**Background**

We supply small flying toys to a large toy brand that sells through retail chains and reopens our price every year. The brand wants a palm-sized stunt quadcopter for beginners from eight years up. They will crash it daily and fly it at dusk. The hand controller (2.4 GHz) and the USB charging lead already exist and are sold with it. Volume is 200,000 aircraft a year.

**Goals**

- Hover, hold its height and fly in every direction. On a fresh charge, flip on command within 4 m of height.
- Fly for 8 minutes (0.13 h) on one 3.7 V lithium cell, at a mean draw of 14 W.
- Weigh 50 g ready to fly.
- When it flies into an upright wall, tilted by up to 45 degrees, no blade may touch the wall.
- Let the pilot tell nose from tail in the dark.
- Answer the controller at 70 m in the open.
- Let a user replace a broken propeller without tools, and see which one belongs where.

**Constraints**

- It lies in a retail tray with room for 140 x 140 x 45 mm.
- It survives a 2 m fall onto a hard floor.
- The cell comes out for charging. Its polarised two-pin plug has a 2.0 mm pitch, to suit the charging lead.
- The battery compartment opens only with a common screwdriver, and its screw must not come loose from its cover.
- It meets the toy standards EN 71, EN 62115 and ASTM F963.
- It is used indoors and in calm, dry weather.
- The aircraft without controller and lead should cost no more than 8 US dollars ex works in the first year, and 3 % less each year after.

The designer's answer:

## What 50 g and 8 minutes leave

**1. The cell comes first.** 14 W x 0.13 h = 1.8 Wh, so I take a 3.7 V, 0.5 Ah pouch (1.85 Wh), 9 x 18 x 40 mm and 12 g. Four small motors add 4 x 2.9 = 11.6 g. That leaves 26 g for everything else. With shell walls of 0.95 mm, the thinnest I want to fill over so wide a part, I estimate 57 g. I size the rotors for that: 57 / 4 = 14.3 g each in a hover.

**2. The fall sets the holding loads.** A 2 m fall that stops in about 3 mm is 2000 / 3 = 670 g. The cell then pushes with 0.012 x 9.81 x 670 = 79 N on average; a springy stop peaks at about twice that, 158 N.

## Guards that are also the airframe

**3. Four hollow rings carry everything.** Bare arms with clip-on hoops would need four more pieces and joints, and would leave the lights' wires outside. Here the rings are 55.2 mm across, centred 34.3 mm from the middle in x and y. The aircraft is 2 x (34.3 + 27.6) = 123.8 mm square.

Blade tips run at 20.8 mm radius, 6.8 mm inside the ring's edge. At 45 degrees of tilt, 2.4 mm still remains between tip and wall. The tips pass about 0.4 mm above the ring's top, so the guard works from the side only.

**4. Direct drive, not gears.** The tray would allow 70 mm rings that touch, with 56 mm propellers. Ideal hover power would fall to 41.6 / 56 = 74 %. But each corner would need a gear pair, a second shaft and two bearings. The battery bay's corner would also be about 24 mm from the rotor axis, under a 28 mm blade. The price target decides for the small propeller pressed straight onto the motor.

**5. Brushed coreless motors.** Brushless ones would need a three-phase driver each; these need one transistor each. The motor is 7 x 16 mm, 17,000 rpm/V and 0.7 ohm, so it gives 60 / (2π x 17,000) = 0.56 mN m per ampere.

| Each of the four rotor axes | Needed (estimated) | Available |
|---|---|---|
| Hover | 0.65 mN m at 28,700 rpm, 1.25 A | needs 28,700 / 17,000 + 1.25 x 0.7 = 2.6 V of 3.7 V |
| Full throttle, charged cell | 1.1 mN m at 37,000 rpm | 2 A x 0.56 = 1.1 mN m, if the motor still gets 37,000 / 17,000 + 2 x 0.7 = 3.6 V; the cell's sag at 8.5 A is to be measured |
| Thrust on bearings and spokes | 24 g, or 0.24 N | two sleeve bearings in the motor; three spokes |

There is no reducer. Lift is 4 x 24 = 96 g, or 1.7 times the weight. At 3.7 V I expect only 1.3 to 1.4 times. Rotors on a diagonal turn the same way, so speed changes alone give roll, pitch and yaw.

## Pods that go together without screws

**6. The motor goes in from below.** The lower frame carries four sockets, each on three spokes. A separate cup shuts the motor in and snaps onto two sprung stirrups. Screwing the cups on would add at least four screws and their bosses.

- The stirrup legs are 1.15 mm thick and 5.1 mm long, and spring 0.3 mm: 1.5 x 1.15 x 0.3 / 5.1² = 2 % strain. Handbooks allow ABS about 2 % for a rare snap, which leaves no margin: the legs must grow longer or the barbs lower, unless the chosen grade is shown to take more.
- Ribs at 6.9 mm grip the 7.0 mm can at both ends. A full press bore would need a tighter tolerance.
- Three ledges, 0.1 mm under the can, take the push when a propeller goes on.
- Windows in the socket's top leave the can open to cooling air, which dry use allows.

All four cups are alike, and so are the feet; the motors differ in their leads' colours, which tell the sense.

**7. Propellers that show their place.** They are PP, which bends in a crash. The bore is 0.93 ±0.03 mm on a 1.0 mm shaft, over only 1.8 mm, so that a thumb can press it home. A raised triangle (A, clockwise) or bar (B) stands on one blade and on the matching pod.

## Light, cell and controls

**8. The rings split at a seam to take the lights.** Each holds a flexible strip of eight LEDs, blue at the nose and green at the tail. The strip springs out against ribs in the upper shell, and ledges of the frame shut it in, so it needs no glue. An LED in each pod shines down.

**9. The cell hangs in a belly bay.** It lies between flat walls, on foam. The door hooks in with two tongues and closes with one M2 screw into a brass insert. The screw's thread is driven once through a 1.6 mm hole; its 1.4 mm neck then turns freely there, so the screw stays with the door. Two deep ribs stiffen the door against the cell's push.

**10. One board above the cell.** It is 26 x 37 x 0.8 mm, with radio, gyroscope and barometer. The canopy's own wall forms the power button, freed by a slot. Foam shields the barometer from rotor draught. The aerial is a quarter wave, 300 / 2.4 / 4 = 31 mm, and hangs in the hollow keel.

**11. Wires stay covered.** Motor leads rise in the cup's duct and pod-lamp leads run round the cup's rim; both then follow a 1.2 mm groove under the deep spoke, closed by an arm of the cup. They come round the board's edge and are soldered from above. The strips' leads have slack, so the upper shell can lift off.

## Making

- **Lower frame, ABS, injection moulded:** parted at the seam outside and along the spokes' underside in the bores; one slide cuts the slots for the tongues.
- **Upper shell, ABS, injection moulded:** a two-plate mould; most walls lean 1 degree or more.
- **Canopy, ABS, injection moulded:** blades in the mould shut off to form the button's slot.
- **Emblem, ABS, injection moulded:** the parting follows the canopy's curve.
- **Battery door, ABS, injection moulded:** the parting steps up under the tongues.
- **Pod cups, ABS, injection moulded:** parted at the crest of the barbs, which therefore need no slide.
- **Propellers, PP, injection moulded:** nothing thinner than 0.5 mm at the trailing edge; the bore is gauged.
- **Feet, silicone, compression moulded:** parted under the shoulder.
- **Two foam pads:** die cut, self-adhesive.
- **Board, FR4:** four layers, etched and reflowed.
- **Bought:** motors, cell, connector, switch, LEDs and strips, insert, door screw, and twelve tapping screws of one size, 1.4 x 4.

At 200,000 a year, moulds pay for snaps, ribs and marks that save handwork.

## Assembly and service

1. Press the hot insert into the frame.
2. Build each pod (cup, foot, motor, lamp) and push it up until it clicks, matching motor senses on each diagonal.
3. Solder the battery pigtail and aerial to the board, screw it down, and solder the motor and lamp leads.
4. Fit strips, canopy, emblem and barometer foam to the upper shell. Solder the strips' leads.
5. Close the shell and drive eight screws from below.
6. Press on the propellers by their marks.
7. Mate the connector outside the bay, stow it with the cell, swing the door shut and drive its screw.

For a new motor, pull the propeller off, remove the upper shell, unsolder the pod's four leads and spring the cup off.

## Check against the brief

- **Tray:** met, 123.8 x 123.8 x 38.6 mm.
- **50 g:** missed, about 57 g estimated. Wall thickness is the cause. Before release the ABS parts must together lose 7 g, which takes walls below 0.95 mm; whether these fill and survive the fall is to be tested. The model doesn't have this change yet: its walls are still 0.95 mm.
- **14 W and 8 minutes:** missed. About 16 W estimated, so 1.85 Wh / 16 W = 6.9 minutes. Reaching 50 g could cure this too, at 16 x (50 / 57)^1.5 = 13.1 W and 8.5 minutes; as the 16 W is itself an estimate, draw and flight time must then be measured.
- **Hover, height hold and flight in every direction:** to be tested.
- **Flip within 4 m:** to be tested; the margin shrinks as the cell empties.
- **Wall contact at 45 degrees:** 2.4 mm clear as drawn. Not shown for the impact itself: how far ring and blade bend must be worked out and tested.
- **Nose and tail in the dark:** two colours; brightness to be tested.
- **70 m range:** to be tested.
- **Propeller change:** marks and press fit provided; the push, estimated at 33 to 48 N, the cup's hold under it and the pull that frees a broken propeller are to be tested. This grip alone holds the propeller, so a worn bore is a weak spot; the grip left after repeated changes and creep must be measured before release.
- **2 m fall:** to be tested, once the stress in door, tongues and spokes at the peak load is worked out.
- **Cell and plug:** removable and 2.0 mm pitch are met. Whether housing and polarity suit the charging lead is open; I need a sample of it from the buyer.
- **Battery cover:** opening only with a screwdriver is met. The screw's hold in the door is to be tested, as its thread overlaps the hole by only 0.2 mm a side.
- **Toy standards:** to be tested; the blades are open from above and, between the spokes, from below. No child may fly it until a blade at full throttle is shown not to cut a test finger, and pack and manual must warn to keep fingers, hair and eyes away.
- **8 dollars and 3 % a year:** not costed; parts and labour must be priced before release. Brushed direct drive, four equal cups that snap on, and unglued strips serve it.

design.py (build123d, millimetres) builds the pieces and their assembly, and ends with product, the parts list, where each made piece names the folder of its shop programs. Part 1 of 2:

FILE: design.py
"""Ring-guard stunt quadcopter. The nose points to -y, the aircraft's left side to +x."""
import math
from functools import cache

from build123d import *


# Airframe
WALL, SKIN, RING_WALL = 1, 0.95, 1.05
FLOOR_T = 1.15  # the frame's flat floor carries board and bay
DRAFT = 0.02  # lean of upright walls, a little over 1 degree
ARM = 34.3  # rotor axes from the middle, along x and along y
RING_R = 27.6
RING_H = 7.6
SEAM = 26.2  # upper shell meets lower frame
DECK, BELLY = SEAM + RING_H / 2, SEAM - RING_H / 2
BORE_R, UPPER_BORE_R = 22.8, 23  # under and over the seam
BORE_LEAN = 0.05
NOSE_TIP, NOSE_R, NOSE_FLANK, NOSE_ROOT, NOSE_ROOT_R = -41.6, 4.8, 30, -22, 10.5
WAIST, WAIST_R, WAIST_FLANK = 18.2, 4.2, 30
END_BLEND = 7  # between the rings, inside nose and tail
TAIL_END = 33
FIN_ROOT, FIN_TIP, FIN_HEEL, FIN_TOE = (2.9, TAIL_END), (5.4, 39.3), (8.8, 35.3), (10, 21.9)
ROTORS = {"front right": (-1, -1), "front left": (1, -1), "rear left": (1, 1), "rear right": (-1, 1)}
BLADE_AT = {"front right": 95, "front left": 47, "rear left": 138, "rear right": 55}

# Outlines run anticlockwise: (x, y, bulge of the edge that arrives there, lean of its wall). Those that start on x = 0 are halves.
TAIL = [(0, 19), (9.6, 19), FIN_TOE, FIN_HEEL, FIN_TIP, FIN_ROOT, (0, TAIL_END)]
TAIL_RELIEF = [(0, 22), (9.6, 22), (9.6, 34.6), (6, 34.6), (4.5, 31), (0, 31)]  # blunts the ridge between the tail's room and the rings'
FIN = [(8.85, 20.2), FIN_TOE, FIN_HEEL, FIN_TIP, FIN_ROOT, (4.1, 32.3)]
FIN_ROOM = [(6.6, 29), (7.6, 29), (6.4, 34.5), (5.1, 34.5), (5.3, 32.5)]  # cores the fin out against sink
FIN_RIDGE = [(8.85, 20.2, 32.8), (*FIN_TIP, 31.6)]
FIN_FOOT = [(*FIN_ROOT, 31.1), (9.3, 30, 30.2)]  # a point on the inner facet, one on the outer
TRANSOM, TRANSOM_TOP = [(0, 32.2), (4.3, 32.2), (4.3, 32.6), FIN_ROOT, (0, TAIL_END)], 31
HATCH = [(0, -23), (8, -23), (15.2, -13.8), (15.2, -7), (12, -2), (12, 2), (14.6, 7), (15.2, 13.8), (9, 18), (0, 19.5)]  # opening under the canopy
HIP_RIM = [(15.1, 4.4), (17.5, 13, 0.55), (16.3, 18, 0.2), (15.55, 17.7), (16.5, 13, -0.2), (14.05, 4.6, -0.5)]

# Canopy. Crowns: (x, y and z of the summit, radius across, radius along)
BACK_CROWN = (0, -4.5, 37.6, 31, 100)
CHEEK_CROWN = (0, -9, 35.6, 31, 55)
WINGLET_CROWN = (-10, -1, 40.7, 58, 150)
PLATE_CROWN = (0, -4.5, 38.2, 31, 112)
SPINE_LEAN = 0.36
SPINE = [(-40, 3.1), (-31.5, 4.2), (-21, 5.2), (-11, 6.5), (-1, 7.7)]  # y, half width on the deck
SNOUT = [(0, -39.5), (3.7, -37.3, 0.45), (12, -20), (12, 2), (0, 2)]  # rounds the spine's tip
PLINTH = [(0, -39.6), (3.5, -37.6, 0.45), (4.2, -32.4), (8.4, -28.3), (0, -28.3)]
CHEEK = [(0, -32.4), (4, -32.2), (11.6, -24.2, 0.35), (17, -12.4, 0.35), (16.5, -9), (11, 0), (0, 0)]
BACK = [(0, -3.9), (8, -3.9), (12, -1), (13.7, 4), (16.4, 13, 0.55), (12.1, 23.9, 0.9), (8.3, 18.4), (3, 29), (0, 29)]
TAIL_PLATE = [(0, 6), (10.8, 14.6), (3.9, 31.7), (0, 32.1, 0.1)]
TAIL_NOTCH, NOTCH_LEVEL, NOTCH_LEAN = [(0, 4), (4, 4), (0.9, 19.2), (0, 20, 0.2)], 35.5, 0.6
NOTCH_BEVEL = (6.5, 4, 37, 31, 112)  # the crown that bevels the notch's left edge
WINGLET_LEVEL = 35.5  # height at which its outline is given
WINGLET = [(5.8, -11.7, 0, 0.5), (22.4, -11.6), (13.7, 3.4, -0.9), (11.2, 6.4, 0, 0.4), (5.2, 0.1, 0, 0.3), (6.7, -7, -0.2, 0.5)]
WINGLET_ROOM = [(7.8, -10.7), (19.8, -10.6), (12.5, 3.2, -0.8), (11, 4.6), (7.2, 0.3), (8.1, -7)]
WINGLET_EDGE, WINGLET_BLEND = [(6, -11.8, 35.9), (22.8, -11.8, 30.4), (8, -8.4, 37.5)], 4  # three points on its leading facet, and the radius behind it
WINGLET_BEVEL = [(9.3, -7, 37.3), (8.4, 1.5, 37.8), (6.8, -3, 37.2)]  # three points on the facet along its inner edge
BUTTON_Y, BUTTON_D, BUTTON_BOSS_D = -16, 6.9, 15
BUTTON_SLOT, BUTTON_NECK, BUTTON_ROOT = 0.5, 3.8, -21.2
DISH_D, DISH_DEPTH = 5.2, 0.45
STEM_Y, STEM_D, STEM_PLAY = -14.3, 2, 0.1
EMBLEM = [(0, -11.7), (0.55, -11.7), (0.6, -7.9), (0.85, -7.1), (1.1, -2.6), (2.9, 0.2, -0.3), (6.3, 3.2, 0.35), (6, 3.5), (3, 2.2), (5.3, 4.3), (9.9, 7.9, 0.45), (9.3, 8.1),
          (10.5, 9.5), (9.7, 9.6), (10.9, 11.3), (10, 11.2), (11.7, 13.8), (11.4, 14), (3.6, 7), (1.5, 4.5), (0, 3.8, -0.2)]  # the two long feathers end 0.4 wide
EMBLEM_T = 1
EMBLEM_PEGS, PEG_D, PEG_L = [(0, 0.8), (6.8, 7.8), (-6.8, 7.8)], 1.4, 1.6

# Pods. In a pod's own frame +x runs along the deep spoke to the body.
POD_TOP, POD_JOINT, POD_BOTTOM = 26.6, 18, 3.1
SOCKET_TOP_R, SOCKET_R, SOCKET_BORE = 4.5, 4.9, 7.05
CRUSH_D, CRUSH_L, CRUSH_SPAN, CRUSH_RIBS = 6.9, 3.5, 6, (60, 180, 300)  # narrow ribs that the 7 mm can crushes, at both its ends
CUP_R, CUP_BOTTOM_R, CUP_BORE = 4.85, 4.5, 7.1
SPOKES = (0, 120, 240)
SPOKE_IN, SPOKE_OUT = (4.2, 18.15), (23.2, 22.85)  # radius and height of the spokes' underside
SLIM_W, SLIM_H = 1.4, (1.7, 3.1)  # heights at the pod and at the ring
DEEP_W, DEEP_H = 2.9, (3.4, 3.25)
ARM_T, ARM_END = 1.1, 22.3  # the cup's arm closes the deep spoke from below
GROOVE_W = 1.2
WINDOW_W, SOCKET_SILL, CUP_LINTEL = 1.8, 23.3, 7.8
STIRRUPS, STIRRUP_W, STIRRUP_LEG = (60, -60), 5.9, 1.3  # the cup's two barbs snap into these; long enough to spring at the least wall
STIRRUP_R, STIRRUP_Z, STIRRUP_TOP = 5, (14.8, 16), 22.2
LEG_X, LEG_T, LEG_ROOT = 4.7, 1.15, 21.1  # the legs are flat leaves; the socket is notched behind each, so that it springs over 5.1 mm
BARB, BARB_SPAN, BARB_CREST, BARB_PLAY = 0.3, 32, 16.6, 0.15
LEDGE_R, LEDGE_W, LEDGE_PLAY = 2.9, 1.6, 0.1  # three ledges under the can's rim take the push on the propeller
LAMP_X, LAMP_HOUSING_D, LAMP_NECK, LAMP_BOTTOM, LID_T = -6.4, 4.2, 3.2, 12.6, 1.3
LAMP_POCKET_D, LAMP_WINDOW_D, LAMP_Z = 2.2, 1.4, LAMP_BOTTOM + WALL
LAMP_SIZE, LAMP_LENS, LAMP_JOINT = (1.6, 0.8, 0.25), (1.1, 0.8, 0.35), 0.4  # a 0603 LED as sold with its two leads soldered on
DUCT_X, DUCT_BOTTOM = 6, 6
REBATE_R, REBATE_Z = 3.95, 16.4  # way for the lamp's leads round the motor
FOOT_D, FOOT_SQUEEZE = 4.6, 0.7

# Coreless motor 7 x 16
MOTOR_D, MOTOR_L, MOTOR_NOSE_D = 7, 16, 2.5
SHAFT_D, SHAFT_L = 1, 7
MOTOR_Z = POD_TOP - LID_T

# Propellers
HUB_Z, HUB_H, HUB_D, HUB_NECK_D = 27.2, 6.1, 4.3, 3.4
HUB_BORE, HUB_GRIP, HUB_GUIDE = 0.93, 1.8, 1.04  # tight on the last 1.8 mm of the 1 mm shaft, so that a thumb can press it on
HUB_BORE_LIMITS = [-0.03, 0.03]  # this grip alone holds the propeller, so the bore is gauged
HUB_VENT, HUB_STOP = 0.6, MOTOR_Z + SHAFT_L - HUB_Z  # the shaft's end stops on the step under this hole
BLADE_Z = 3.3  # underside of the blade over the hub's lower end
BLADE = [(1, 3.5, 29), (3, 4.3, 28), (5.5, 5.3, 26), (8, 6.2, 22), (11, 6.9, 19), (14, 7, 17), (16.5, 6.4, 16), (18.5, 5.2, 15), (19.8, 3.7, 15), (20.5, 2.2, 15), (20.8, 0.9, 15)]  # radius, width in plan, pitch angle
BLADE_T, BLADE_EDGE = [(0.4, 0.85), (-0.5, 0.8)], 0.5  # place across the blade (1 leads, -1 trails) and thickness; thick enough to fill
BLADE_HOLLOW = 0.02  # arch of the blade's underside as a share of its width
# A propeller goes on the pod that bears the same raised mark: a triangle stands for A (clockwise), a bar for B
HAND_MARKS = {-1: [(0.8, 0), (-0.8, 0.8), (-0.8, -0.8)], 1: [(0.8, -0.45), (0.8, 0.45), (-0.8, 0.45), (-0.8, -0.45)]}
MARK_H, BLADE_MARK_R, POD_MARK_R = 0.15, 6, 2.9

# Battery bay, door and cell
BAY_BOTTOM = 10.3
BAY_X, BAY_Y, BAY_END_X, BAY_SIDE_Y = 16.3, 24.8, 12.8, 18.6
BAY = [(0, -BAY_Y), (BAY_END_X, -BAY_Y), (BAY_X, -BAY_SIDE_Y), (BAY_X, BAY_SIDE_Y), (BAY_END_X, BAY_Y), (0, BAY_Y)]
KEEL_W, KEEL_BOTTOM, KEEL_END = 9.4, 12.6, 28.6
BAY_WALL, FRONT_WALL = 1.15, 1.2  # sides, cradle and keel; the wall that bears the door's tongues
DOOR_T = 1.1
DOOR_TOP, DOOR_PLAY, DOOR_SWING = BAY_BOTTOM + DOOR_T, 0.15, 8  # the door swings down about its tongues and then draws out
TONGUE_X, TONGUE_W, TONGUE_Z = 5.3, 4.4, DOOR_TOP + 0.3
DOOR_RIB_TOP, DOOR_FRONT = 16.6, -BAY_Y + FRONT_WALL + 0.25  # deep ribs carry the cell from the tongues to the screw
VENT_X, VENT_L, VENT_W, VENT_PITCH, VENTS = 12.8, 5, 1.8, 7, 4
CELL_W, CELL_L, CELL_T, CELL_Y = 18, 40, 9, -2.9  # its leads and protection board lie at the front
CRADLE_X, CRADLE_END, CRADLE_BOTTOM = CELL_W / 2 + 0.3, CELL_Y + CELL_L / 2 + 0.6, DOOR_RIB_TOP + 0.5  # flat walls round the pouch
CRADLE_FRONT, CRADLE_REAR, CRADLE_LEAD_IN, GUSSET_Y, GUSSET_L = (-19, -9), 7, 0.4, -16, 2.5
PAD_SIZE, PAD_CORNER = (17, 26, 3), 1.5  # soft foam
PLUG_W, PLUG_H, PLUG_PITCH, SOCKET_L, PLUG_L, PLUG_IN = 3.4, 5.6, 2, 6, 6, 3.5  # two-pin battery connector, 2.0 pitch
PLUG_AT = (CRADLE_X + BAY_WALL + DOOR_PLAY + PLUG_W / 2, 10, BELLY - PLUG_H / 2)  # mouth of the socket
FLOOR_WINDOWS = [(0, -7.2, 17, 12.4), (0, 6.8, 17, 12.4), (0, -19, 10, 7), (-12.7, -2.5, 4, 20)]  # x, y, width, length
SOCKET_PASS, LEAD_SLOT_W = (12.6, -9.5, 4, 7), 1.2  # the board's socket drops through this window, and its leads slide into a slot that takes their side pull

# Captive door screw M2 x 5 and its heat-set insert M2 x 4
DOOR_SCREW_Y, DOOR_SEAT = 20.5, DOOR_RIB_TOP - WALL
CAPTIVE_D, CAPTIVE_PITCH, CAPTIVE_L, CAPTIVE_HEAD_D, CAPTIVE_HEAD_H = 2, 0.4, 5, 3.5, 1.3
NECK_D, NECK_L, KEEPER_D = 1.4, 1.8, 1.6  # the thread is driven through the door's narrow hole once; then the neck turns freely in it
INSERT_D, INSERT_L, INSERT_BOSS_D = 3, 4, 5.4

# Tapping screws 1.4 x 4 and their bosses
SCREW_D, SCREW_L, HEAD_D, HEAD_H = 1.4, 4, 2.7, 1.16
PILOT_D, CLEAR_D, WELL_D, BOSS_D, SPIGOT_D = 1.1, 1.7, 3, 3.2, 2.7
SHELL_SEAT = 24.1  # under the heads of the screws that close the airframe
RING_SCREW_R, WAIST_SCREW = 25.2, (19.2, 9.2)
CANOPY_SCREWS = [(0, -26), (0, 22.5)]

# Flight board
BOARD_Z, BOARD_T = 27, 0.8
BOARD_W, BOARD_FRONT, BOARD_REAR, BOARD_CORNER, PEG_HOLE_D = 26, -19, 18, 1.5, 1.5
BOARD_SCREWS, BOARD_PEG, BOARD_RESTS = [(7.8, -16.4), (-7.8, 15.4)], (-7.8, -16.8), [(7.8, 16), (11.4, 2.2)]
SWITCH_W, SWITCH_H, SWITCH_BODY_H, SWITCH_KNOB_D, SWITCH_TRAVEL = 6, 5, 3.5, 3.5, 0.25
BAROMETER_AT, FOAM_SIZE, FOAM_CORNER = (-5.2, -5.6), (7, 7, 6), 1
FOAM_SEAT_D, FOAM_SQUEEZE = 6, 1.5  # the foam sticks to a ring in the canopy, which presses its bare, open-celled face round the barometer
PAD_X, STRIP_PADS, MOTOR_PADS, LAMP_PADS = 11.7, (16.2, 14.6), (12.7, 10.8), (8.9, 7.3)  # wire holes at each corner: plus, minus
CELL_PADS, AERIAL_PAD = [(11.2, -0.8), (11.2, -3.8)], (0, 16.4)
MOTOR_WIRE, LIGHT_WIRE, CELL_WIRE, AERIAL_WIRE = 0.5, 0.3, 1.1, 0.5

# Light strips
STRIP_R, STRIP_Z, STRIP_W, STRIP_T, STRIP_SPAN, STRIP_LEDS = 25, SEAM + 0.05, 2.2, 0.2, 340, 8
STRIP_RIBS, STRIP_LEDGES = (16, 57, 102, 147), (57, 147)  # to each side of the deep spoke: it springs out against ribs of the upper shell, over ledges of the frame

PODS = {name: Location((sx * ARM, sy * ARM, 0), (0, 0, math.degrees(math.atan2(-sy, -sx)))) for name, (sx, sy) in ROTORS.items()}
RING_SCREWS = [(sx * (ARM + RING_SCREW_R / math.sqrt(2)), sy * (ARM + RING_SCREW_R / math.sqrt(2))) for sx, sy in ROTORS.values()]
SHELL_SCREWS = RING_SCREWS + [(sx * WAIST_SCREW[0], sy * WAIST_SCREW[1]) for sx, sy in ROTORS.values()]
UP = (Align.CENTER, Align.CENTER, Align.MIN)
DOWN = (Align.CENTER, Align.CENTER, Align.MAX)


def outline(points, z, inset=0.0, rise=0.0, lean=DRAFT):
    """The outline as a face at height z, each edge moved in by inset and by its lean over rise."""
    rows = [(*p, *(0, lean)[len(p) - 2:]) for p in points]
    if rows[0][0] == 0:
        rows = rows[1:] + [(-a[0], a[1], *b[2:]) for a, b in zip(rows[-2::-1], rows[::-1])]
    edges = []
    for a, b in zip([rows[-1], *rows], rows):
        run = Vector(b[:2]) - Vector(a[:2])
        inward, turn = Vector(-run.Y, run.X).normalized(), 2 * math.degrees(math.atan(2 * b[2] / run.length))
        move = inset * math.hypot(1, b[3]) + rise * b[3]
        edges.append((Vector(*b[:2], z), inward.rotate(Axis.Z, -turn), inward.rotate(Axis.Z, turn), move, Vector(*a[:2], z) + run / 2 + inward * (move - b[2]) if b[2] else None))
    corners = []
    for (corner, _, m, p, _), (_, n, _, q, _) in zip(edges, [*edges[1:], edges[0]]):
        cross = m.X * n.Y - m.Y * n.X
        corners.append(corner + (Vector(p * n.Y - q * m.Y, q * m.X - p * n.X) / cross if abs(cross) > 1e-6 else m * p))
    return Face(Wire([Edge.make_three_point_arc(a, edge[4], b) if edge[4] is not None else Edge.make_line(a, b) for a, b, edge in zip([corners[-1], *corners], corners, edges)]))


def block(points, z0, z1, inset=0.0, level=None, lean=DRAFT):
    """A block with leaning walls from z0 to z1, whose outline is given at level (at z0 if left out)."""
    level = z0 if level is None else level
    with BuildPart() as part:
        loft([outline(points, z, inset, z - level, lean) for z in (z0, z1)], ruled=True)
    return part.part


def oblong(x0, x1, width):
    return [(x0, -width / 2), (x1, -width / 2), (x1, width / 2), (x0, width / 2)]


def turned(profile, span=360):
    """A solid of revolution about z from (radius, height) corners; a sector lies evenly about +x."""
    with BuildPart() as part:
        with BuildSketch(Plane.XZ.rotated((0, 0, -span / 2))):
            Polygon(*profile, align=None)
        revolve(axis=Axis.Z, revolution_arc=span)
    return part.part


def post(d, z0, z1, lean=DRAFT):
    """A round post of diameter d at its free end z1, thicker toward its root z0."""
    return turned([(0, z0), (d / 2 + lean * abs(z1 - z0), z0), (d / 2, z1), (0, z1)])


@cache
def crown(shape, lift=0.0):
    """All that lies under a doubly curved crown, raised by lift."""
    x, y, z, across, along = shape
    half, sweep = 0.85 * min(across, 42), math.degrees(math.asin(min(45 / along, 0.7)))
    radius = across + lift
    cosine = math.sqrt(1 - (half / radius) ** 2)
    shoulder = along - across + radius * cosine
    with BuildPart() as part:
        with BuildSketch(Plane(origin=(x, y, z - along), x_dir=(1, 0, 0), z_dir=Vector(0, -1, 0).rotate(Axis.X, -sweep))):
            with BuildLine():
                Bezier((-half, shoulder), (0, along - across + radius / cosine), (half, shoulder), weights=[1, cosine, 1])  # a true arc
                Polyline((half, shoulder), (half, along - 25), (-half, along - 25), (-half, shoulder))
            make_face()
        revolve(axis=Axis((x, y, z - along), (1, 0, 0)), revolution_arc=2 * sweep)
    return part.part


def back_height(x, y, shape=BACK_CROWN):
    """Height of the canopy's back."""
    _, y0, z, across, along = shape
    return z - along + math.sqrt((along - across + math.sqrt(across ** 2 - x ** 2)) ** 2 - (y - y0) ** 2)


def facet(a, b, c, drop=0.0):
    """The plane through three points, looking up, lowered by drop."""
    normal = (Vector(b) - Vector(a)).cross(Vector(c) - Vector(a))
    return Plane(origin=a, z_dir=normal if normal.Z > 0 else -normal).offset(-drop)


def meet(a, to_a, b, to_b):
    """The point at these distances from a and from b, left of the way from a to b."""
    run = b - a
    along = (to_a ** 2 - to_b ** 2 + run.length ** 2) / (2 * run.length)
    return a + run.normalized() * along + Vector(-run.Y, run.X).normalized() * math.sqrt(to_a ** 2 - along ** 2)


def chain(circles, inset):
    """A plan of tangent arcs from (centre, radius) on the left side, nose first. Hollow arcs have a negative radius."""
    circles = [(c, r - inset) for c, r in [*circles, *((Vector(-c.X, c.Y), r) for c, r in circles[-2:0:-1])]]
    touches = [a + (b - a) * (r / (r - s)) for (a, r), (b, s) in zip(circles, [*circles[1:], circles[0]])]
    with BuildSketch() as plan:
        with BuildLine():
            for (centre, r), start, end in zip(circles, [touches[-1], *touches], touches):
                first, last = (math.degrees(math.atan2((p - centre).Y, (p - centre).X)) for p in (start, end))
                CenterArc(centre, abs(r), first, (last - first) % 360 if r > 0 else -((first - last) % 360))
        make_face()
    return plan.sketch


def cushion(circles, height, side, inset):
    """That plan, raised from the seam with a fully rounded edge. A room reaches 1 past the seam."""
    past = bool(inset)
    with BuildPart() as part:
        extrude(chain(circles, inset).moved(Location((0, 0, SEAM - side * past))), amount=height - inset + past, dir=(0, 0, side))
        fillet(part.edges().group_by(Axis.Z)[-1 if side > 0 else 0], height - 1.05 * inset - 0.05)
    return part.part


@cache
def hull(side, inset=0.0):
    """The airframe above (side 1) or below (side -1) the seam, without its bores; with an inset, the room in it."""
    ring, waist, tip, root = Vector(ARM, ARM), Vector(WAIST + WAIST_R, 0), Vector(0, NOSE_TIP + NOSE_R), Vector(0, NOSE_ROOT)
    rear = [(meet(ring, RING_R + WAIST_FLANK, waist, WAIST_FLANK - WAIST_R), -WAIST_FLANK), (ring, RING_R), (meet(ring, RING_R + END_BLEND, Vector(-ARM, ARM), RING_R + END_BLEND), -END_BLEND)]
    rings = [*((Vector(c.X, -c.Y), r) for c, r in rear[::-1]), (waist, -WAIST_R), *rear]
    nose = [(tip, NOSE_R), (meet(tip, NOSE_FLANK - NOSE_R, root, NOSE_FLANK - NOSE_ROOT_R), NOSE_FLANK), (root, NOSE_ROOT_R)]
    with BuildPart() as part:
        add(cushion(rings, RING_H / 2, side, inset))
        add(cushion(nose, RING_H / 2 - 0.1, side, inset))
        add(block(TAIL, SEAM - side * bool(inset), SEAM + side * (RING_H / 2 - inset), inset, SEAM, side * DRAFT))
        if inset:
            add(block(TAIL_RELIEF, SEAM - side, SEAM + 2 * side, level=SEAM, lean=side * DRAFT))
    return part.part


def bore_at(z, r=UPPER_BORE_R):
    return r + BORE_LEAN * (z - SEAM)


def fin_room(grow=0.0):
    return block(FIN_ROOM, SEAM + 1, DECK + 0.5 + grow, -grow, DECK)


def ring_ribs(inner, root, edge, angles):
    """Ribs across a ring's channel, from that radius outward, at these angles to each side of the deep spoke."""
    one = rib((inner, 0), (RING_R - SKIN / 2, 0), root, edge, SKIN)
    return [one.rotate(Axis.Z, side * a) for a in angles for side in (-1, 1)]


def make_upper_shell():
    with BuildPart() as room:
        add(hull(1, SKIN))
        with Locations(*PODS.values()):
            add(turned([(0, SEAM - 2), (bore_at(SEAM - 2) + RING_WALL, SEAM - 2), (bore_at(DECK) + RING_WALL, DECK), (0, DECK)]), mode=Mode.SUBTRACT)  # ring walls
            add(ring_ribs(STRIP_R, DECK, SEAM + 0.2, STRIP_RIBS), mode=Mode.SUBTRACT)
        with Locations(*RING_SCREWS):
            add(post(BOSS_D + 0.2, DECK, SEAM - 2), mode=Mode.SUBTRACT)  # these bosses bridge the channel
    with BuildPart() as fin:
        add(block(FIN, DECK, DECK + 4, level=SEAM))
        for foot in FIN_FOOT:
            split(bisect_by=facet(*FIN_RIDGE, foot), keep=Keep.BOTTOM)
    with BuildPart() as rim:
        add(block(HIP_RIM, DECK - WALL / 2, DECK + 5, level=DECK))
        add(crown(BACK_CROWN, -0.1), mode=Mode.INTERSECT)
    with BuildPart() as shell:
        add(hull(1))
        add(block(PLINTH, SEAM + 1, DECK, 0, DECK, 0.2))  # plinth under the canopy's nose
        add(room.part, mode=Mode.SUBTRACT)
        with Locations(*PODS.values()):
            add(turned([(0, SEAM - 1), (bore_at(SEAM - 1), SEAM - 1), (bore_at(DECK - 0.3), DECK - 0.3), (bore_at(DECK) + 0.35, DECK + 0.1), (0, DECK + 0.1)]), mode=Mode.SUBTRACT)
        extrude(outline(HATCH, DECK + 1), amount=-WALL - 1.5, mode=Mode.SUBTRACT)
        for trim in (fin.part, rim.part):
            add([trim, trim.mirror(Plane.YZ)])
        add([fin_room(), fin_room().mirror(Plane.YZ)], mode=Mode.SUBTRACT)
        add(block(TRANSOM, DECK, TRANSOM_TOP, 0.02, SEAM))
        with Locations(*SHELL_SCREWS[len(RING_SCREWS):]):
            add(post(BOSS_D, DECK - WALL / 2, SEAM))
        with Locations(*SHELL_SCREWS):
            add(turned([(0, SEAM + 0.5), (SPIGOT_D / 2, SEAM + 0.5), (SPIGOT_D / 2, SHELL_SEAT + WALL + 0.3), (SPIGOT_D / 2 - 0.3, SHELL_SEAT + WALL), (0, SHELL_SEAT + WALL)]))  # locating spigots
            add(post(PILOT_D, SHELL_SEAT, SHELL_SEAT + SCREW_L + 0.5, 0), mode=Mode.SUBTRACT)
        with Locations(*CANOPY_SCREWS):
            add(post(CLEAR_D, SEAM, DECK + 1, 0), mode=Mode.SUBTRACT)
    return shell.part


def spoke_z(r):
    """Height of the spokes' underside."""
    return SPOKE_IN[1] + (r - SPOKE_IN[0]) * (SPOKE_OUT[1] - SPOKE_IN[1]) / (SPOKE_OUT[0] - SPOKE_IN[0])


def spoke(width, heights):
    """A spoke along +x with drafted sides and a rounded top."""
    with BuildPart() as part:
        for (r, z), height in zip((SPOKE_IN, SPOKE_OUT), heights):
            shoulder = (width / 2 - DRAFT * height, z + height - width / 4)
            with BuildSketch(Plane.YZ.offset(r)):
                with BuildLine():
                    Polyline((-shoulder[0], shoulder[1]), (-width / 2, z), (width / 2, z), shoulder)
                    ThreePointArc(shoulder, (0, z + height), (-shoulder[0], shoulder[1]))
                make_face()
        loft(ruled=True)
    return part.part


def groove_roof(r):
    return spoke_z(r) + DEEP_H[0] + (DEEP_H[1] - DEEP_H[0]) * (r - SPOKE_IN[0]) / (SPOKE_OUT[0] - SPOKE_IN[0]) - WALL


def slice_xz(profile, width):
    """A flat plate of that width about the xz plane."""
    with BuildPart() as part:
        with BuildSketch(Plane.XZ):
            Polygon(*profile, align=None)
        extrude(amount=width / 2, both=True)
    return part.part


@cache
def groove():
    """The wire way under the deep spoke, from the motor's socket through the ring's wall."""
    inner, outer, low = MOTOR_D / 2 - 0.5, UPPER_BORE_R + WALL + 0.2, POD_JOINT - 1
    with BuildPart() as part:
        add(slice_xz([(inner, low), (outer + 0.1, low), (outer + 0.1, BELLY), (outer - 0.05, groove_roof(outer)), (inner, groove_roof(inner))], GROOVE_W))
    return part.part


def crush_ribs(root, mouth):
    """Three straight ribs in a bore, with a lead-in at the mouth."""
    r, back = CRUSH_D / 2, SOCKET_BORE / 2 + 0.25
    one = turned([(back, root), (r, root), (r, mouth + math.copysign(0.5, root - mouth)), (back, mouth)], CRUSH_SPAN)
    return [one.rotate(Axis.Z, a) for a in CRUSH_RIBS]


def leg_notches():
    """The ways behind the legs of a stirrup that lies on +x."""
    y0, y1 = STIRRUP_W / 2 - STIRRUP_LEG - 0.15, STIRRUP_W / 2 + 0.15
    one = block([(2, y0 * 2 / LEG_X), (LEG_X, y0), (LEG_X, y1), (SOCKET_BORE / 2 - 0.1, y1), (2, y1 * 2 / LEG_X)], STIRRUP_Z[0] - 1, LEG_ROOT, level=STIRRUP_Z[1])
    return [one, one.mirror(Plane.XZ)]


def stirrup():
    """A curved bar on two flat legs, about +x."""
    low, high = STIRRUP_Z
    inner, outer, lean = STIRRUP_W / 2 - STIRRUP_LEG, LEG_X + LEG_T, DRAFT * (high - low)
    shoulder = (outer - DRAFT * (LEG_ROOT - high), LEG_ROOT + 0.3)
    with BuildPart() as part:
        add(slice_xz([(LEG_X - 0.5, low), (outer + lean, low), shoulder, (shoulder[0] - 0.8, STIRRUP_TOP), (3.2, STIRRUP_TOP), (3.2, LEG_ROOT), (LEG_X - 0.5, LEG_ROOT)], 2 * STIRRUP_W))
        add(block(oblong(1, outer + 1, 2 * inner), low - 1, POD_TOP, level=high, lean=-DRAFT / 2), mode=Mode.SUBTRACT)
        add(turned([(STIRRUP_R + lean, low), (STIRRUP_R + LEG_T + lean, low), (STIRRUP_R + LEG_T, high), (STIRRUP_R, high)], 56))
        add(block(oblong(1, outer + 1, STIRRUP_W), low - 1, POD_TOP, level=high, lean=DRAFT / 2), mode=Mode.INTERSECT)
    return part.part


def hand_mark(hand, radius, z0, z1):
    """The mark of that hand on -x, pointing to the axis."""
    with BuildPart() as part:
        with BuildSketch(Plane.XY.offset(z0)):
            with Locations((-radius, 0)):
                Polygon(*HAND_MARKS[hand], align=None)
        extrude(amount=z1 - z0)
    return part.part


@cache
def socket_window():
    """It ends round in the pod's top."""
    with BuildPart() as part:
        add(slice_xz([(3.3, SOCKET_SILL), (SOCKET_R + 1, SOCKET_SILL), (SOCKET_R + 1, POD_TOP + 1), (3.05, POD_TOP + 1)], WINDOW_W))
        with Locations((SOCKET_BORE / 2 - 0.1, 0, MOTOR_Z)):
            Cylinder(WINDOW_W / 2, LID_T + 1, align=UP)
    return part.part


@cache
def socket():
    """The upper half of a pod with its spokes, stirrups and the lid of the lamp's pocket."""
    bore = SOCKET_BORE / 2
    with BuildPart() as part:
        add(turned([(0, POD_JOINT), (SOCKET_R, POD_JOINT), (SOCKET_TOP_R, POD_TOP), (0, POD_TOP)]))
        fillet(part.edges().group_by(Axis.Z)[-1], 0.6)
        with BuildSketch(Plane.XY.offset(POD_JOINT)):
            with Locations((LAMP_X, 0)):
                Circle(LAMP_HOUSING_D / 2 - 0.15)
                Rectangle(-LAMP_X, LAMP_NECK, align=(Align.MIN, Align.CENTER))
        extrude(amount=LID_T)
        add(spoke(DEEP_W, DEEP_H))
        add([spoke(SLIM_W, SLIM_H).rotate(Axis.Z, a) for a in SPOKES[1:]])
        add([stirrup().rotate(Axis.Z, a) for a in STIRRUPS])
        add([notch.rotate(Axis.Z, a) for notch in leg_notches() for a in STIRRUPS], mode=Mode.SUBTRACT)
        add(turned([(0, POD_JOINT - 1), (bore + 0.3, POD_JOINT - 1), (bore + 0.3, POD_JOINT), (bore + 0.08, POD_JOINT + 0.4), (bore, MOTOR_Z), (MOTOR_NOSE_D / 2 + 0.25, MOTOR_Z),
                    (MOTOR_NOSE_D / 2 + 0.25, POD_TOP + 1), (0, POD_TOP + 1)]), mode=Mode.SUBTRACT)
        add(crush_ribs(MOTOR_Z, MOTOR_Z - CRUSH_L))
        add([socket_window().rotate(Axis.Z, a) for a in SPOKES], mode=Mode.SUBTRACT)
    return part.part


def keel(inset=0.0):
    """The wedge under the tail; the aerial hangs in its hollow."""
    top = BELLY + (WALL + 1 if inset else WALL / 2)
    with BuildPart() as part:
        for z in (KEEL_BOTTOM + inset, top):
            start = BAY_Y - BAY_WALL + 0.2 + inset - DRAFT / 2 * (z - KEEL_BOTTOM)
            end = KEEL_END + (TAIL_END - 0.3 - KEEL_END) * (z - KEEL_BOTTOM) / (BELLY + WALL + 1 - KEEL_BOTTOM) - 1.1 * inset
            with BuildSketch(Plane.XY.offset(z)):
                with Locations((0, (start + end) / 2)):
                    Rectangle(KEEL_W - 2 * inset + 2 * DRAFT * (z - KEEL_BOTTOM), end - start)
        loft(ruled=True)
    return part.part


def door_slots(length):
    """The two slots in the bay's front wall that take the door's tongues."""
    with BuildPart() as part:
        with BuildSketch(Plane.XZ.offset(BAY_Y - FRONT_WALL - 0.3)):
            with Locations(*((side * TONGUE_X, TONGUE_Z + WALL / 2 + 0.1) for side in (-1, 1))):
                Rectangle(TONGUE_W + 0.4, WALL + 0.3)
        extrude(amount=length, taper=-1)
    return part.part


def rib(a, b, z0, z1, thick=BAY_WALL):
    """A drafted rib from a to b in plan, with its free edge at z1."""
    with BuildPart() as part:
        for z in (z0, z1):
            with BuildSketch(Plane.XY.offset(z)):
                with Locations((Vector(a) + Vector(b)) / 2):
                    grow = DRAFT * abs(z1 - z)
                    Rectangle(*((abs(q - p) or thick) + grow for p, q in zip(a, b)))
        loft(ruled=True)
    return part.part


@cache
def door_boss_core():
    return post(INSERT_D, BELLY + WALL + 1, DOOR_RIB_TOP + INSERT_L + 0.7 + SKIN).moved(Location((0, DOOR_SCREW_Y)))


def cradle(root):
    """Flat walls beside and behind the cell, with a lead-in at the rear one, and the cheek that holds the battery socket against them."""
    x, y = CRADLE_X + BAY_WALL / 2, CRADLE_END + BAY_WALL / 2
    with BuildPart() as part:
        for side in (-1, 1):
            add([rib((side * x, y0), (side * x, y1), root, CRADLE_BOTTOM) for y0, y1 in (CRADLE_FRONT, (CRADLE_REAR, y))])
            add(rib((side * x, GUSSET_Y), (side * (x + GUSSET_L), GUSSET_Y), root, CRADLE_BOTTOM + 1))
        add(rib((-CRADLE_X - BAY_WALL, y), (CRADLE_X + BAY_WALL, y), root, CRADLE_BOTTOM))
        with Locations((0, CRADLE_END, CRADLE_BOTTOM)):
            Box(2 * CRADLE_X - 1, CRADLE_LEAD_IN * math.sqrt(2), CRADLE_LEAD_IN * math.sqrt(2), rotation=(45, 0, 0), mode=Mode.SUBTRACT)
        add(rib((PLUG_AT[0] + PLUG_W / 2 + DOOR_PLAY, PLUG_AT[1] + SOCKET_L / 2), (BAY_X - BAY_WALL / 2, PLUG_AT[1] + SOCKET_L / 2), root, CRADLE_BOTTOM))
    return part.part


def make_lower_frame():
    floor, root = BELLY + FLOOR_T, BELLY + WALL / 2
    with BuildPart() as room:
        add(hull(-1, SKIN))
        split(bisect_by=Plane.XY.offset(floor), keep=Keep.TOP)
        with Locations(*PODS.values()):
            add(post(2 * (BORE_R + RING_WALL), BELLY, SEAM + 2, DRAFT / 2), mode=Mode.SUBTRACT)  # ring walls
            add(ring_ribs(BORE_R, BELLY, SEAM - 0.1, STRIP_LEDGES), mode=Mode.SUBTRACT)
        with Locations(*SHELL_SCREWS):
            add(post(WELL_D + 2 * WALL - 0.3, BELLY, SEAM + 2), mode=Mode.SUBTRACT)
    with BuildPart() as hollow:
        add(block(BAY, BAY_BOTTOM - 1, BELLY, BAY_WALL, BAY_BOTTOM, DRAFT / 2))
        split(bisect_by=Plane(origin=(0, FRONT_WALL - BAY_Y, BAY_BOTTOM), z_dir=(0, 1, -DRAFT / 2)), keep=Keep.TOP)
    with BuildPart() as bay:
        add(block(BAY, BAY_BOTTOM, floor + 0.4, lean=-DRAFT / 2))
        add(hollow.part, mode=Mode.SUBTRACT)
        with Locations((0, -BAY_SIDE_Y - 0.3, DOOR_TOP)):
            Box(3 * BAY_X, 3 * BAY_Y, 2, align=(Align.CENTER, Align.MIN, Align.MAX), mode=Mode.SUBTRACT)  # the door laps under the walls from here back
        add(cradle(root))
        with Locations((0, DOOR_SCREW_Y)):
            add(post(INSERT_BOSS_D, root, DOOR_RIB_TOP, DRAFT / 2))
        add(rib((-INSERT_D / 2, DOOR_SCREW_Y), (INSERT_D / 2, BAY_Y - BAY_WALL / 2), root, CRADLE_BOTTOM))  # ties the boss to the rear wall
        add(door_slots(3), mode=Mode.SUBTRACT)
    with BuildPart() as frame:
        add(hull(-1))
        add(bay.part)
        add(keel())
        add(room.part, mode=Mode.SUBTRACT)
        add(keel(BAY_WALL), mode=Mode.SUBTRACT)
        with Locations(*PODS.values()):
            add(turned([(0, BELLY - 0.05), (bore_at(root, BORE_R) + 0.35, BELLY - 0.05), (bore_at(root, BORE_R), root), (bore_at(SEAM + 1, BORE_R), SEAM + 1), (0, SEAM + 1)]), mode=Mode.SUBTRACT)
            add(socket())
            add(groove(), mode=Mode.SUBTRACT)
        add([PODS[name] * hand_mark(sx * sy, POD_MARK_R, POD_TOP - MARK_H, POD_TOP + MARK_H) for name, (sx, sy) in ROTORS.items()])
        with Locations(*SHELL_SCREWS):
            add([post(WELL_D, BELLY - 0.5, SHELL_SEAT), post(CLEAR_D, BELLY, SEAM, 0), post(WELL_D, SEAM + 1, SHELL_SEAT + WALL, 0)], mode=Mode.SUBTRACT)
        with Locations(*BOARD_SCREWS):
            add(post(BOSS_D, root, BOARD_Z))
            add(post(PILOT_D - 0.04, BOARD_Z + 1, floor, DRAFT / 2), mode=Mode.SUBTRACT)
        with Locations(*BOARD_RESTS):
            add(post(1.6, root, BOARD_Z))
        with Locations(BOARD_PEG):
            add([post(2.2, root, BOARD_Z), post(1.1, BOARD_Z, BOARD_Z + BOARD_T + 0.3, 0.08)])  # lets the board lie one way only
        with BuildSketch(Plane.XY.offset(BELLY - 0.1)):
            for x, y, width, length in FLOOR_WINDOWS:
                with Locations((x, y)):
                    RectangleRounded(width, length, 1.9)
            with Locations(SOCKET_PASS[:2]):
                RectangleRounded(*SOCKET_PASS[2:], 1)
            with Locations((CELL_PADS[0][0] + 0.1, (CELL_PADS[0][1] + SOCKET_PASS[1]) / 2)):
                SlotCenterToCenter(CELL_PADS[0][1] - SOCKET_PASS[1], LEAD_SLOT_W, rotation=90)
        extrude(amount=FLOOR_T + 0.2, mode=Mode.SUBTRACT)
        with Locations((0, DOOR_SCREW_Y)):
            add(turned([(0, DOOR_RIB_TOP - 1), (INSERT_D / 2 + 0.3, DOOR_RIB_TOP - 1), (INSERT_D / 2 + 0.3, DOOR_RIB_TOP), (INSERT_D / 2, DOOR_RIB_TOP + 0.3), (INSERT_D / 2, DOOR_RIB_TOP + INSERT_L + 0.7), (0, DOOR_RIB_TOP + INSERT_L + 0.7)]), mode=Mode.SUBTRACT)
        add(door_boss_core(), mode=Mode.SUBTRACT)
    return frame.part


@cache
def canopy_body(inset=0.0):
    """The canopy's outside; with an inset, the room in it."""
    low, high = DECK - bool(inset), DECK + 8.5
    with BuildPart() as back:
        for y, half in SPINE:
            top = back_height(0, y) + 0.8
            foot, ridge = (half - 1.06 * inset - SPINE_LEAN * (z - DECK) for z in (low, top))
            with BuildSketch(Plane.XZ.offset(-y)):
                Polygon((-foot, low), (foot, low), (ridge, top), (-ridge, top), align=None)
        loft(ruled=True)
        add(block(SNOUT, low - 1, high, inset, DECK, 0.15), mode=Mode.INTERSECT)
        with Locations((0, BUTTON_Y)):
            add(post(BUTTON_BOSS_D - 2 * SPINE_LEAN * (high - DECK) - 2.1 * inset, low, high, SPINE_LEAN))
        add(block(BACK, low, high, inset, DECK))
        add(crown(BACK_CROWN, -inset), mode=Mode.INTERSECT)
    with BuildPart() as cheeks:
        add(block(CHEEK, low, high, inset, DECK))
        add(crown(CHEEK_CROWN, -inset), mode=Mode.INTERSECT)
    with BuildPart() as plate:
        add(block(TAIL_PLATE, low, high, inset, DECK))
        add(crown(PLATE_CROWN, -inset), mode=Mode.INTERSECT)
        split(bisect_by=Plane.YZ, keep=Keep.TOP)
        add(crown(NOTCH_BEVEL, -inset), mode=Mode.INTERSECT)
        mirror(about=Plane.YZ)
        add(block(TAIL_NOTCH, NOTCH_LEVEL - 0.9 - 2 * inset, high + 1, -inset, NOTCH_LEVEL, -NOTCH_LEAN * (not inset)), mode=Mode.SUBTRACT)
    with BuildPart() as winglet:
        add(block([(2, -20), (24, -20), (24, 10), (2, 10)], low - 12, high + 2, lean=0))
        add(crown(WINGLET_CROWN, -inset), mode=Mode.INTERSECT)
        split(bisect_by=facet(*WINGLET_EDGE, inset), keep=Keep.BOTTOM)
        ridge = winglet.edges().sort_by_distance(WINGLET_EDGE[2])[0]
        fillet(ridge, WINGLET_BLEND - inset)
        split(bisect_by=facet(*WINGLET_BEVEL, inset), keep=Keep.BOTTOM)
        add(block(WINGLET_ROOM if inset else WINGLET, low, high, level=WINGLET_LEVEL), mode=Mode.INTERSECT)
    with BuildPart() as part:
        add([back.part, cheeks.part, plate.part, winglet.part, winglet.part.mirror(Plane.YZ)])
    return part.part


def make_canopy():
    top = back_height(0, BUTTON_Y)
    dish_r = (DISH_D ** 2 / 4 + DISH_DEPTH ** 2) / (2 * DISH_DEPTH)
    tilt = Vector(0, BUTTON_Y - BACK_CROWN[1], BACK_CROWN[4]).normalized()
    seat = BOARD_Z + BOARD_T + FOAM_SIZE[2] - FOAM_SQUEEZE
    with BuildPart() as room:
        add(canopy_body(SKIN))
        with Locations(BAROMETER_AT):
            r, lean = FOAM_SEAT_D / 2, DRAFT / 2 * (top - seat)
            add(turned([(r - SKIN, seat), (r, seat), (r + lean, top + 1), (r - SKIN - lean, top + 1)]), mode=Mode.SUBTRACT)  # seat of the barometer's foam
    with BuildPart() as canopy:
        add(canopy_body())
        add(room.part, mode=Mode.SUBTRACT)
        with Locations((0, BUTTON_Y)):
            add(post(DISH_D, top - 0.6, top - SKIN - DISH_DEPTH))  # keeps the wall under the dish
        with Locations((0, STEM_Y)):
            add(post(STEM_D, top - SKIN, BOARD_Z + BOARD_T + SWITCH_H + STEM_PLAY))
        with Locations(Location(Vector(0, BUTTON_Y, top) + tilt * (dish_r - DISH_DEPTH), (0, 90, 0))):
            Sphere(dish_r, rotation=(0, 0, 180), mode=Mode.SUBTRACT)
        with BuildSketch(Plane.XY.offset(top - 3.2)):
            for grow, mode in ((2 * BUTTON_SLOT, Mode.ADD), (0, Mode.SUBTRACT)):
                with Locations((0, BUTTON_Y)):
                    Circle((BUTTON_D + grow) / 2, mode=mode)
                    Rectangle(BUTTON_NECK + grow, BUTTON_Y - BUTTON_ROOT, align=(Align.CENTER, Align.MAX), mode=mode)
        extrude(amount=5, mode=Mode.SUBTRACT)  # the keyhole slot that frees the power button
        for x, y in CANOPY_SCREWS:
            with Locations((x, y)):
                roof = back_height(x, y, PLATE_CROWN if y > 0 else BACK_CROWN)
                add(post(BOSS_D - 0.1, roof - WALL / 2, DECK, DRAFT / 2))
                add(post(PILOT_D - 0.05, DECK - 1, roof - WALL - 0.2, DRAFT / 2), mode=Mode.SUBTRACT)
        with Locations(*EMBLEM_PEGS):
            add(post(PEG_D + 0.2, DECK + 3, DECK + 9, 0), mode=Mode.SUBTRACT)
    return canopy.part


def make_emblem():
    with BuildPart() as emblem:
        extrude(outline(EMBLEM, DECK), amount=10)
        add(crown(BACK_CROWN, EMBLEM_T), mode=Mode.INTERSECT)
        add(crown(BACK_CROWN), mode=Mode.SUBTRACT)
        for x, y in EMBLEM_PEGS:
            end = back_height(x, y) - PEG_L
            with Locations((x, y)):
                add(turned([(0, end), (PEG_D / 2 - 0.25, end), (PEG_D / 2, end + 0.3), (PEG_D / 2, end + PEG_L + EMBLEM_T / 2), (0, end + PEG_L + EMBLEM_T / 2)]))
    return emblem.part


@cache
def cup_window():
    return slice_xz([(3.05, POD_BOTTOM - 1), (CUP_R + 1, POD_BOTTOM - 1), (CUP_R + 1, CUP_LINTEL), (3.4, CUP_LINTEL)], WINDOW_W)

def make_pod_cup():
    floor, bore, catch = POD_BOTTOM + WALL, CUP_BORE / 2, STIRRUP_Z[1] + BARB_PLAY
    with BuildPart() as cup:
        add(turned([(0, POD_BOTTOM), (CUP_BOTTOM_R - 0.4, POD_BOTTOM), (CUP_BOTTOM_R, POD_BOTTOM + 0.5), (CUP_R, BARB_CREST), (CUP_R, POD_JOINT), (0, POD_JOINT)]))
        with Locations((LAMP_X, 0)):
            r = LAMP_HOUSING_D / 2
            add(turned([(0, LAMP_BOTTOM), (r - 0.55, LAMP_BOTTOM), (r - 0.08, LAMP_BOTTOM + 0.5), (r, POD_JOINT), (0, POD_JOINT)]))
        add(block(oblong(LAMP_X, -bore, LAMP_NECK), LAMP_BOTTOM + 0.6, POD_JOINT, level=POD_JOINT, lean=-DRAFT))
        with BuildPart():  # the wire duct, and the arm that closes the deep spoke
            knee = SOCKET_R + 0.1
            add(slice_xz([(bore, DUCT_BOTTOM), (DUCT_X - 0.5, DUCT_BOTTOM), (DUCT_X - 0.1, DUCT_BOTTOM + 0.4), (DUCT_X + 0.1, POD_JOINT - 1.6), (DUCT_X + 1, spoke_z(DUCT_X + 1) - ARM_T), (ARM_END, spoke_z(ARM_END) - ARM_T),
                          (ARM_END, spoke_z(ARM_END) - 0.05), (knee + 0.1, spoke_z(knee + 0.1) - 0.05), (knee, POD_JOINT), (bore, POD_JOINT)], DEEP_W + 1))
            add(block(oblong(0, ARM_END + 1, DEEP_W), DUCT_BOTTOM - 1, DECK, level=POD_JOINT, lean=-DRAFT / 2), mode=Mode.INTERSECT)
        add([turned([(CUP_R - 0.3, catch), (STIRRUP_R + BARB, catch), (STIRRUP_R + BARB, BARB_CREST), (CUP_R + 0.1, POD_JOINT), (CUP_R - 0.3, POD_JOINT)], BARB_SPAN).rotate(Axis.Z, a) for a in STIRRUPS])
        add(turned([(0, POD_BOTTOM - 1), (FOOT_D / 2 + 0.05, POD_BOTTOM - 1), (FOOT_D / 2 + 0.05, floor), (bore - 0.05, floor), (bore + 0.08, REBATE_Z - 0.4), (REBATE_R, REBATE_Z), (REBATE_R, POD_JOINT + 1), (0, POD_JOINT + 1)]), mode=Mode.SUBTRACT)
        add(block(oblong(2, DUCT_X - WALL, GROOVE_W - 0.1), DUCT_BOTTOM + WALL, POD_JOINT + 1, lean=-DRAFT / 2), mode=Mode.SUBTRACT)
        with Locations((LAMP_X, 0)):
            add([post(LAMP_POCKET_D, POD_JOINT + 1, LAMP_Z, DRAFT / 2), post(LAMP_WINDOW_D, LAMP_BOTTOM - 1, LAMP_BOTTOM + 2, 0)], mode=Mode.SUBTRACT)
        with BuildSketch(Plane.XY.offset(REBATE_Z + 0.05)):
            Polygon((LAMP_X, -0.55), (-bore, -0.55), (-bore + 0.3, 1.6), (-REBATE_R - 0.5, 0.55), (LAMP_X, 0.55), align=None)  # from the lamp's pocket to the rebate
        extrude(amount=3, mode=Mode.SUBTRACT)
        add([cup_window().rotate(Axis.Z, a) for a in SPOKES[1:]], mode=Mode.SUBTRACT)
        ledge = block(oblong(LEDGE_R, bore + 0.2, LEDGE_W), floor - 0.2, MOTOR_Z - MOTOR_L - LEDGE_PLAY, level=MOTOR_Z - MOTOR_L, lean=DRAFT / 2)
        add([ledge.rotate(Axis.Z, a) for a in CRUSH_RIBS])
        add(crush_ribs(floor, MOTOR_Z - MOTOR_L + CRUSH_L))
    return cup.part


def make_foot():
    """A hollow plug that stands on the cup's floor and presses the motor up into its socket."""
    floor, top, r, outer = POD_BOTTOM + WALL, MOTOR_Z - MOTOR_L + FOOT_SQUEEZE, FOOT_D / 2, CRUSH_D / 2 - 0.03
    with BuildPart() as foot:
        with BuildSketch(Plane.XZ):
            with BuildLine():
                RadiusArc((0, 0), (r, r), -r)
                Polyline((r, r), (r, floor), (outer, floor), (outer, top), (outer - WALL + 0.1, top), (outer - WALL, floor + 1.2), (r - 1.1, floor + 0.8), (r - 1.2, r), (0, r - 0.5), (0, 0))
            make_face()
        revolve(axis=Axis.Z)
        with Locations((outer, 0, DUCT_BOTTOM + WALL)):
            Box(outer, 2 * GROOVE_W, top, align=UP, mode=Mode.SUBTRACT)  # the motor's leads pass here
        way = slice_xz([(LEDGE_R - 0.15, floor - 1), (outer + 1, floor - 1), (outer + 1, top + 1), (1.5, top + 1), (1.5, floor + 1.2), (LEDGE_R - 0.15, floor + 1.2)], LEDGE_W + 0.3)
        add([way.rotate(Axis.Z, a) for a in CRUSH_RIBS], mode=Mode.SUBTRACT)  # these clear the cup's ledges
        tab = slice_xz([(outer - 0.4, floor), (outer + 0.4, floor), (outer + 0.4, CUP_LINTEL - 0.4), (outer - 0.4, CUP_LINTEL)], WINDOW_W - 0.2)
        add([tab.rotate(Axis.Z, a) for a in SPOKES[1:]])  # these click into the cup's windows
    return foot.part


def blade_section(r, width, angle, hand):
    """A cambered aerofoil with a round nose at radius r; the leading edge is the high one."""
    y, z = hand * width / 2, width / 2 * math.tan(math.radians(angle))
    under = [(y - hand * BLADE_EDGE / 2, BLADE_Z + z), *((s * y, BLADE_Z + s * z + BLADE_HOLLOW * width) for s, _ in BLADE_T), (-y, BLADE_Z - z)]
    thick = [BLADE_EDGE, *(min(t, BLADE_EDGE + width / 8) for _, t in BLADE_T), BLADE_EDGE]
    back = [(across, up + t) for (across, up), t in zip(under, thick)]
    with BuildSketch(Plane.YZ.offset(r)) as section:
        with BuildLine():
            ThreePointArc(back[0], (y, BLADE_Z + z + BLADE_EDGE / 2), under[0])
            Spline(*under)
            Line(under[-1], back[-1])
            Spline(*back[::-1])
        make_face()
    return section.sketch.face()


def propeller(hand):
    """hand 1 turns anticlockwise from above, -1 clockwise."""
    r, neck, bore, guide, grip = HUB_D / 2, HUB_NECK_D / 2, HUB_BORE / 2, HUB_GUIDE / 2, HUB_STOP - HUB_GRIP
    with BuildPart() as blade:
        loft([blade_section(*row, hand) for row in BLADE])
    with BuildPart() as mark:
        add(hand_mark(hand, BLADE_MARK_R, 0, HUB_H).rotate(Axis.Z, 180))
        add(blade.part.moved(Location((0, 0, MARK_H))), mode=Mode.INTERSECT)
    with BuildPart() as part:
        with BuildSketch(Plane.XZ):
            with BuildLine():
                Polyline((bore + 0.3, HUB_H), (bore, HUB_H), (HUB_VENT / 2, HUB_H - 0.3), (HUB_VENT / 2, HUB_STOP), (bore, HUB_STOP), (bore, grip), (guide, grip - 0.3), (guide, 0.3), (guide + 0.2, 0),
                         (neck - 0.05, 0), (neck, 1.5), (r, 1.9), (r, 4.8))
                RadiusArc((r, 4.8), (bore + 0.3, HUB_H), -1.6)
            make_face()
        revolve(axis=Axis.Z)
        with PolarLocations(0, 2):
            add(blade.part)
        add(mark.part)
    return part.part


def make_propeller_a():
    return propeller(-1)


def make_propeller_b():
    return propeller(1)


def make_battery_door():
    step, x, root, well = -BAY_SIDE_Y - 0.3 + DOOR_PLAY, CRADLE_X + DOOR_T / 2, DOOR_TOP - 0.2, CAPTIVE_HEAD_D + 0.3
    with BuildPart() as door:
        extrude(outline(BAY, BAY_BOTTOM), amount=DOOR_T)
        with Locations((0, step, BAY_BOTTOM)):
            Box(3 * BAY_X, BAY_Y, 3, align=(Align.CENTER, Align.MAX, Align.CENTER), mode=Mode.SUBTRACT)
        extrude(outline(BAY, BAY_BOTTOM, BAY_WALL + 2 * DOOR_PLAY, lean=0), amount=DOOR_T)
        add([rib((side * x, -BAY_Y), (side * x, DOOR_SCREW_Y), root, DOOR_RIB_TOP, DOOR_T) for side in (-1, 1)])
        add(rib((-CRADLE_X - DOOR_T, DOOR_SCREW_Y), (CRADLE_X + DOOR_T, DOOR_SCREW_Y), root, DOOR_RIB_TOP, DOOR_T))
        add(rib((-x, -BAY_Y), (x, DOOR_FRONT + 1.5), root, TONGUE_Z + WALL))  # carries the tongues
        split(bisect_by=Plane(origin=(0, DOOR_FRONT, DOOR_TOP), z_dir=(0, 1, -DRAFT)), keep=Keep.TOP)
        for side in (-1, 1):
            with BuildSketch(Plane.YZ.offset(side * TONGUE_X)):
                Polygon((DOOR_FRONT + 0.5, TONGUE_Z), (DOOR_FRONT + 0.5, TONGUE_Z + WALL), (-BAY_Y + 0.3, TONGUE_Z + WALL), (-BAY_Y, TONGUE_Z + WALL - 0.2), (-BAY_Y, TONGUE_Z + 0.1), (-BAY_Y + 0.15, TONGUE_Z), align=None)
            extrude(amount=TONGUE_W / 2, both=True)
        add(rib((x, PLUG_AT[1] + SOCKET_L / 2), (PLUG_AT[0], PLUG_AT[1] + SOCKET_L / 2), root, DOOR_RIB_TOP, DOOR_T))  # shuts the connector in
        with Locations((0, DOOR_SCREW_Y)):
            add(post(well + 2 * SKIN, root, DOOR_RIB_TOP, DRAFT / 2))
            add([post(well, BAY_BOTTOM - 1, DOOR_SEAT, DRAFT / 2), post(KEEPER_D, BAY_BOTTOM, DOOR_RIB_TOP + 1, 0)], mode=Mode.SUBTRACT)
        with BuildSketch(Plane.XY.offset(BAY_BOTTOM)):
            with Locations((0, CELL_Y)), GridLocations(2 * VENT_X, VENT_PITCH, 2, VENTS):
                SlotOverall(VENT_L, VENT_W, rotation=90)  # vents
        extrude(amount=DOOR_T, mode=Mode.SUBTRACT)
    return door.part


def make_cell_pad():
    with BuildPart() as pad:
        with BuildSketch():
            RectangleRounded(*PAD_SIZE[:2], PAD_CORNER)
        extrude(amount=PAD_SIZE[2])
    return pad.part


def make_barometer_foam():
    with BuildPart() as foam:
        with BuildSketch():
            RectangleRounded(*FOAM_SIZE[:2], FOAM_CORNER)
        extrude(amount=FOAM_SIZE[2])
    return foam.part


def make_flight_board():
    with BuildPart() as board:
        with BuildSketch():
            with Locations((0, (BOARD_FRONT + BOARD_REAR) / 2)):
                RectangleRounded(BOARD_W, BOARD_REAR - BOARD_FRONT, BOARD_CORNER)
            with Locations(*BOARD_SCREWS):
                Circle(CLEAR_D / 2, mode=Mode.SUBTRACT)
            with Locations(BOARD_PEG):
                Circle(PEG_HOLE_D / 2, mode=Mode.SUBTRACT)
        extrude(amount=BOARD_T)
    return board.part


def make_motor_can():
    with BuildPart() as can:
        Cylinder(MOTOR_D / 2, MOTOR_L, align=DOWN)
        fillet(can.edges().group_by(Axis.Z)[-1], 0.4)
        Cylinder(MOTOR_NOSE_D / 2, 0.5, align=UP)  # front sleeve bearing
        with Locations((0, 0, -MOTOR_L)):
            Cylinder(MOTOR_D / 2 - 0.5, 0.4, align=UP, mode=Mode.SUBTRACT)  # the brush cap lies inside the rolled rim
        with Locations((0, 0, 0.5)):
            Hole(SHAFT_D / 2 + 0.03, MOTOR_L - 1.5)
    return can.part


def make_motor_shaft():
    with BuildPart() as shaft:
        with Locations((0, 0, SHAFT_L)):
            Cylinder(SHAFT_D / 2, SHAFT_L + MOTOR_L - 3, align=DOWN)
        chamfer(shaft.edges().group_by(Axis.Z)[-1], 0.1)
    return shaft.part


def make_pod_lamp():
    """It lies on z = 0 with its lens down; its leads leave the two solder joints on its back."""
    with BuildPart() as lamp:
        Box(*LAMP_SIZE, align=UP)
        Box(*LAMP_LENS, align=DOWN)
        with Locations((0, 0, LAMP_SIZE[2])), GridLocations(LAMP_SIZE[0] - LAMP_JOINT, 0, 2, 1):
            Box(LAMP_JOINT, LAMP_JOINT, LAMP_JOINT, align=UP)
    return lamp.part


def make_light_strip():
    """A straight LED strip as it lies sprung into the ring, open at the ring's screw."""
    with BuildPart() as strip:
        add(turned([(STRIP_R - STRIP_T, STRIP_Z), (STRIP_R, STRIP_Z), (STRIP_R, STRIP_Z + STRIP_W), (STRIP_R - STRIP_T, STRIP_Z + STRIP_W)], STRIP_SPAN))
        with Locations((0, 0, STRIP_Z + STRIP_W / 2)), PolarLocations(STRIP_R + 0.2, STRIP_LEDS, 180 / STRIP_LEDS):
            Box(0.6, 1.6, 0.8)
    return strip.part


def make_cell():
    with BuildPart() as cell:
        Box(CELL_W, CELL_L, CELL_T, align=DOWN)
        fillet(cell.edges().filter_by(Axis.Y), 1.8)
        chamfer(cell.faces().sort_by(Axis.Y)[0].edges(), 0.5)
    return cell.part


def make_battery_socket():
    """The mouth lies on y = 0 and looks to +y; two cut corners polarise it."""
    with BuildPart() as part:
        Box(PLUG_W, SOCKET_L, PLUG_H, align=(Align.CENTER, Align.MAX, Align.CENTER))
        extrude(plug_nose(0), amount=PLUG_IN + 0.1, dir=(0, -1, 0), mode=Mode.SUBTRACT)
    return part.part


def plug_nose(grow):
    with BuildSketch(Plane.XZ) as nose:
        Rectangle(PLUG_W - 1.2 + grow, PLUG_H - 1.2 + grow)
        chamfer(nose.vertices().group_by(Axis.X)[0], 0.6)
    return nose.sketch


def make_battery_plug():
    with BuildPart() as part:
        Box(PLUG_W, PLUG_L, PLUG_H, align=(Align.CENTER, Align.MIN, Align.CENTER))
        with Locations(*((side * PLUG_W / 2, PLUG_L * k / 4) for side in (-1, 1) for k in (1, 2, 3))):
            Cylinder(0.3, PLUG_H, mode=Mode.SUBTRACT)  # finger grip
        extrude(plug_nose(0.04), amount=PLUG_IN, dir=(0, -1, 0))
    return part.part


def make_switch_body():
    side = SWITCH_W / 2
    with BuildPart() as body:
        Box(SWITCH_W, SWITCH_W, SWITCH_BODY_H, align=UP)
        with Locations((0, 0, SWITCH_BODY_H)):
            Hole(SWITCH_KNOB_D / 2 + 0.05, 0.8 + SWITCH_TRAVEL + 0.15)
        with GridLocations(2 * side + 1.5, 4.5, 2, 2):
            Box(1.5, 0.7, 0.3, align=UP)  # terminals
    return body.part


def make_switch_button():
    with BuildPart() as button:
        with Locations((0, 0, SWITCH_H)):
            Cylinder(SWITCH_KNOB_D / 2, SWITCH_H - SWITCH_BODY_H + 0.8, align=DOWN)
        chamfer(button.edges().group_by(Axis.Z)[-1], 0.15)
    return button.part
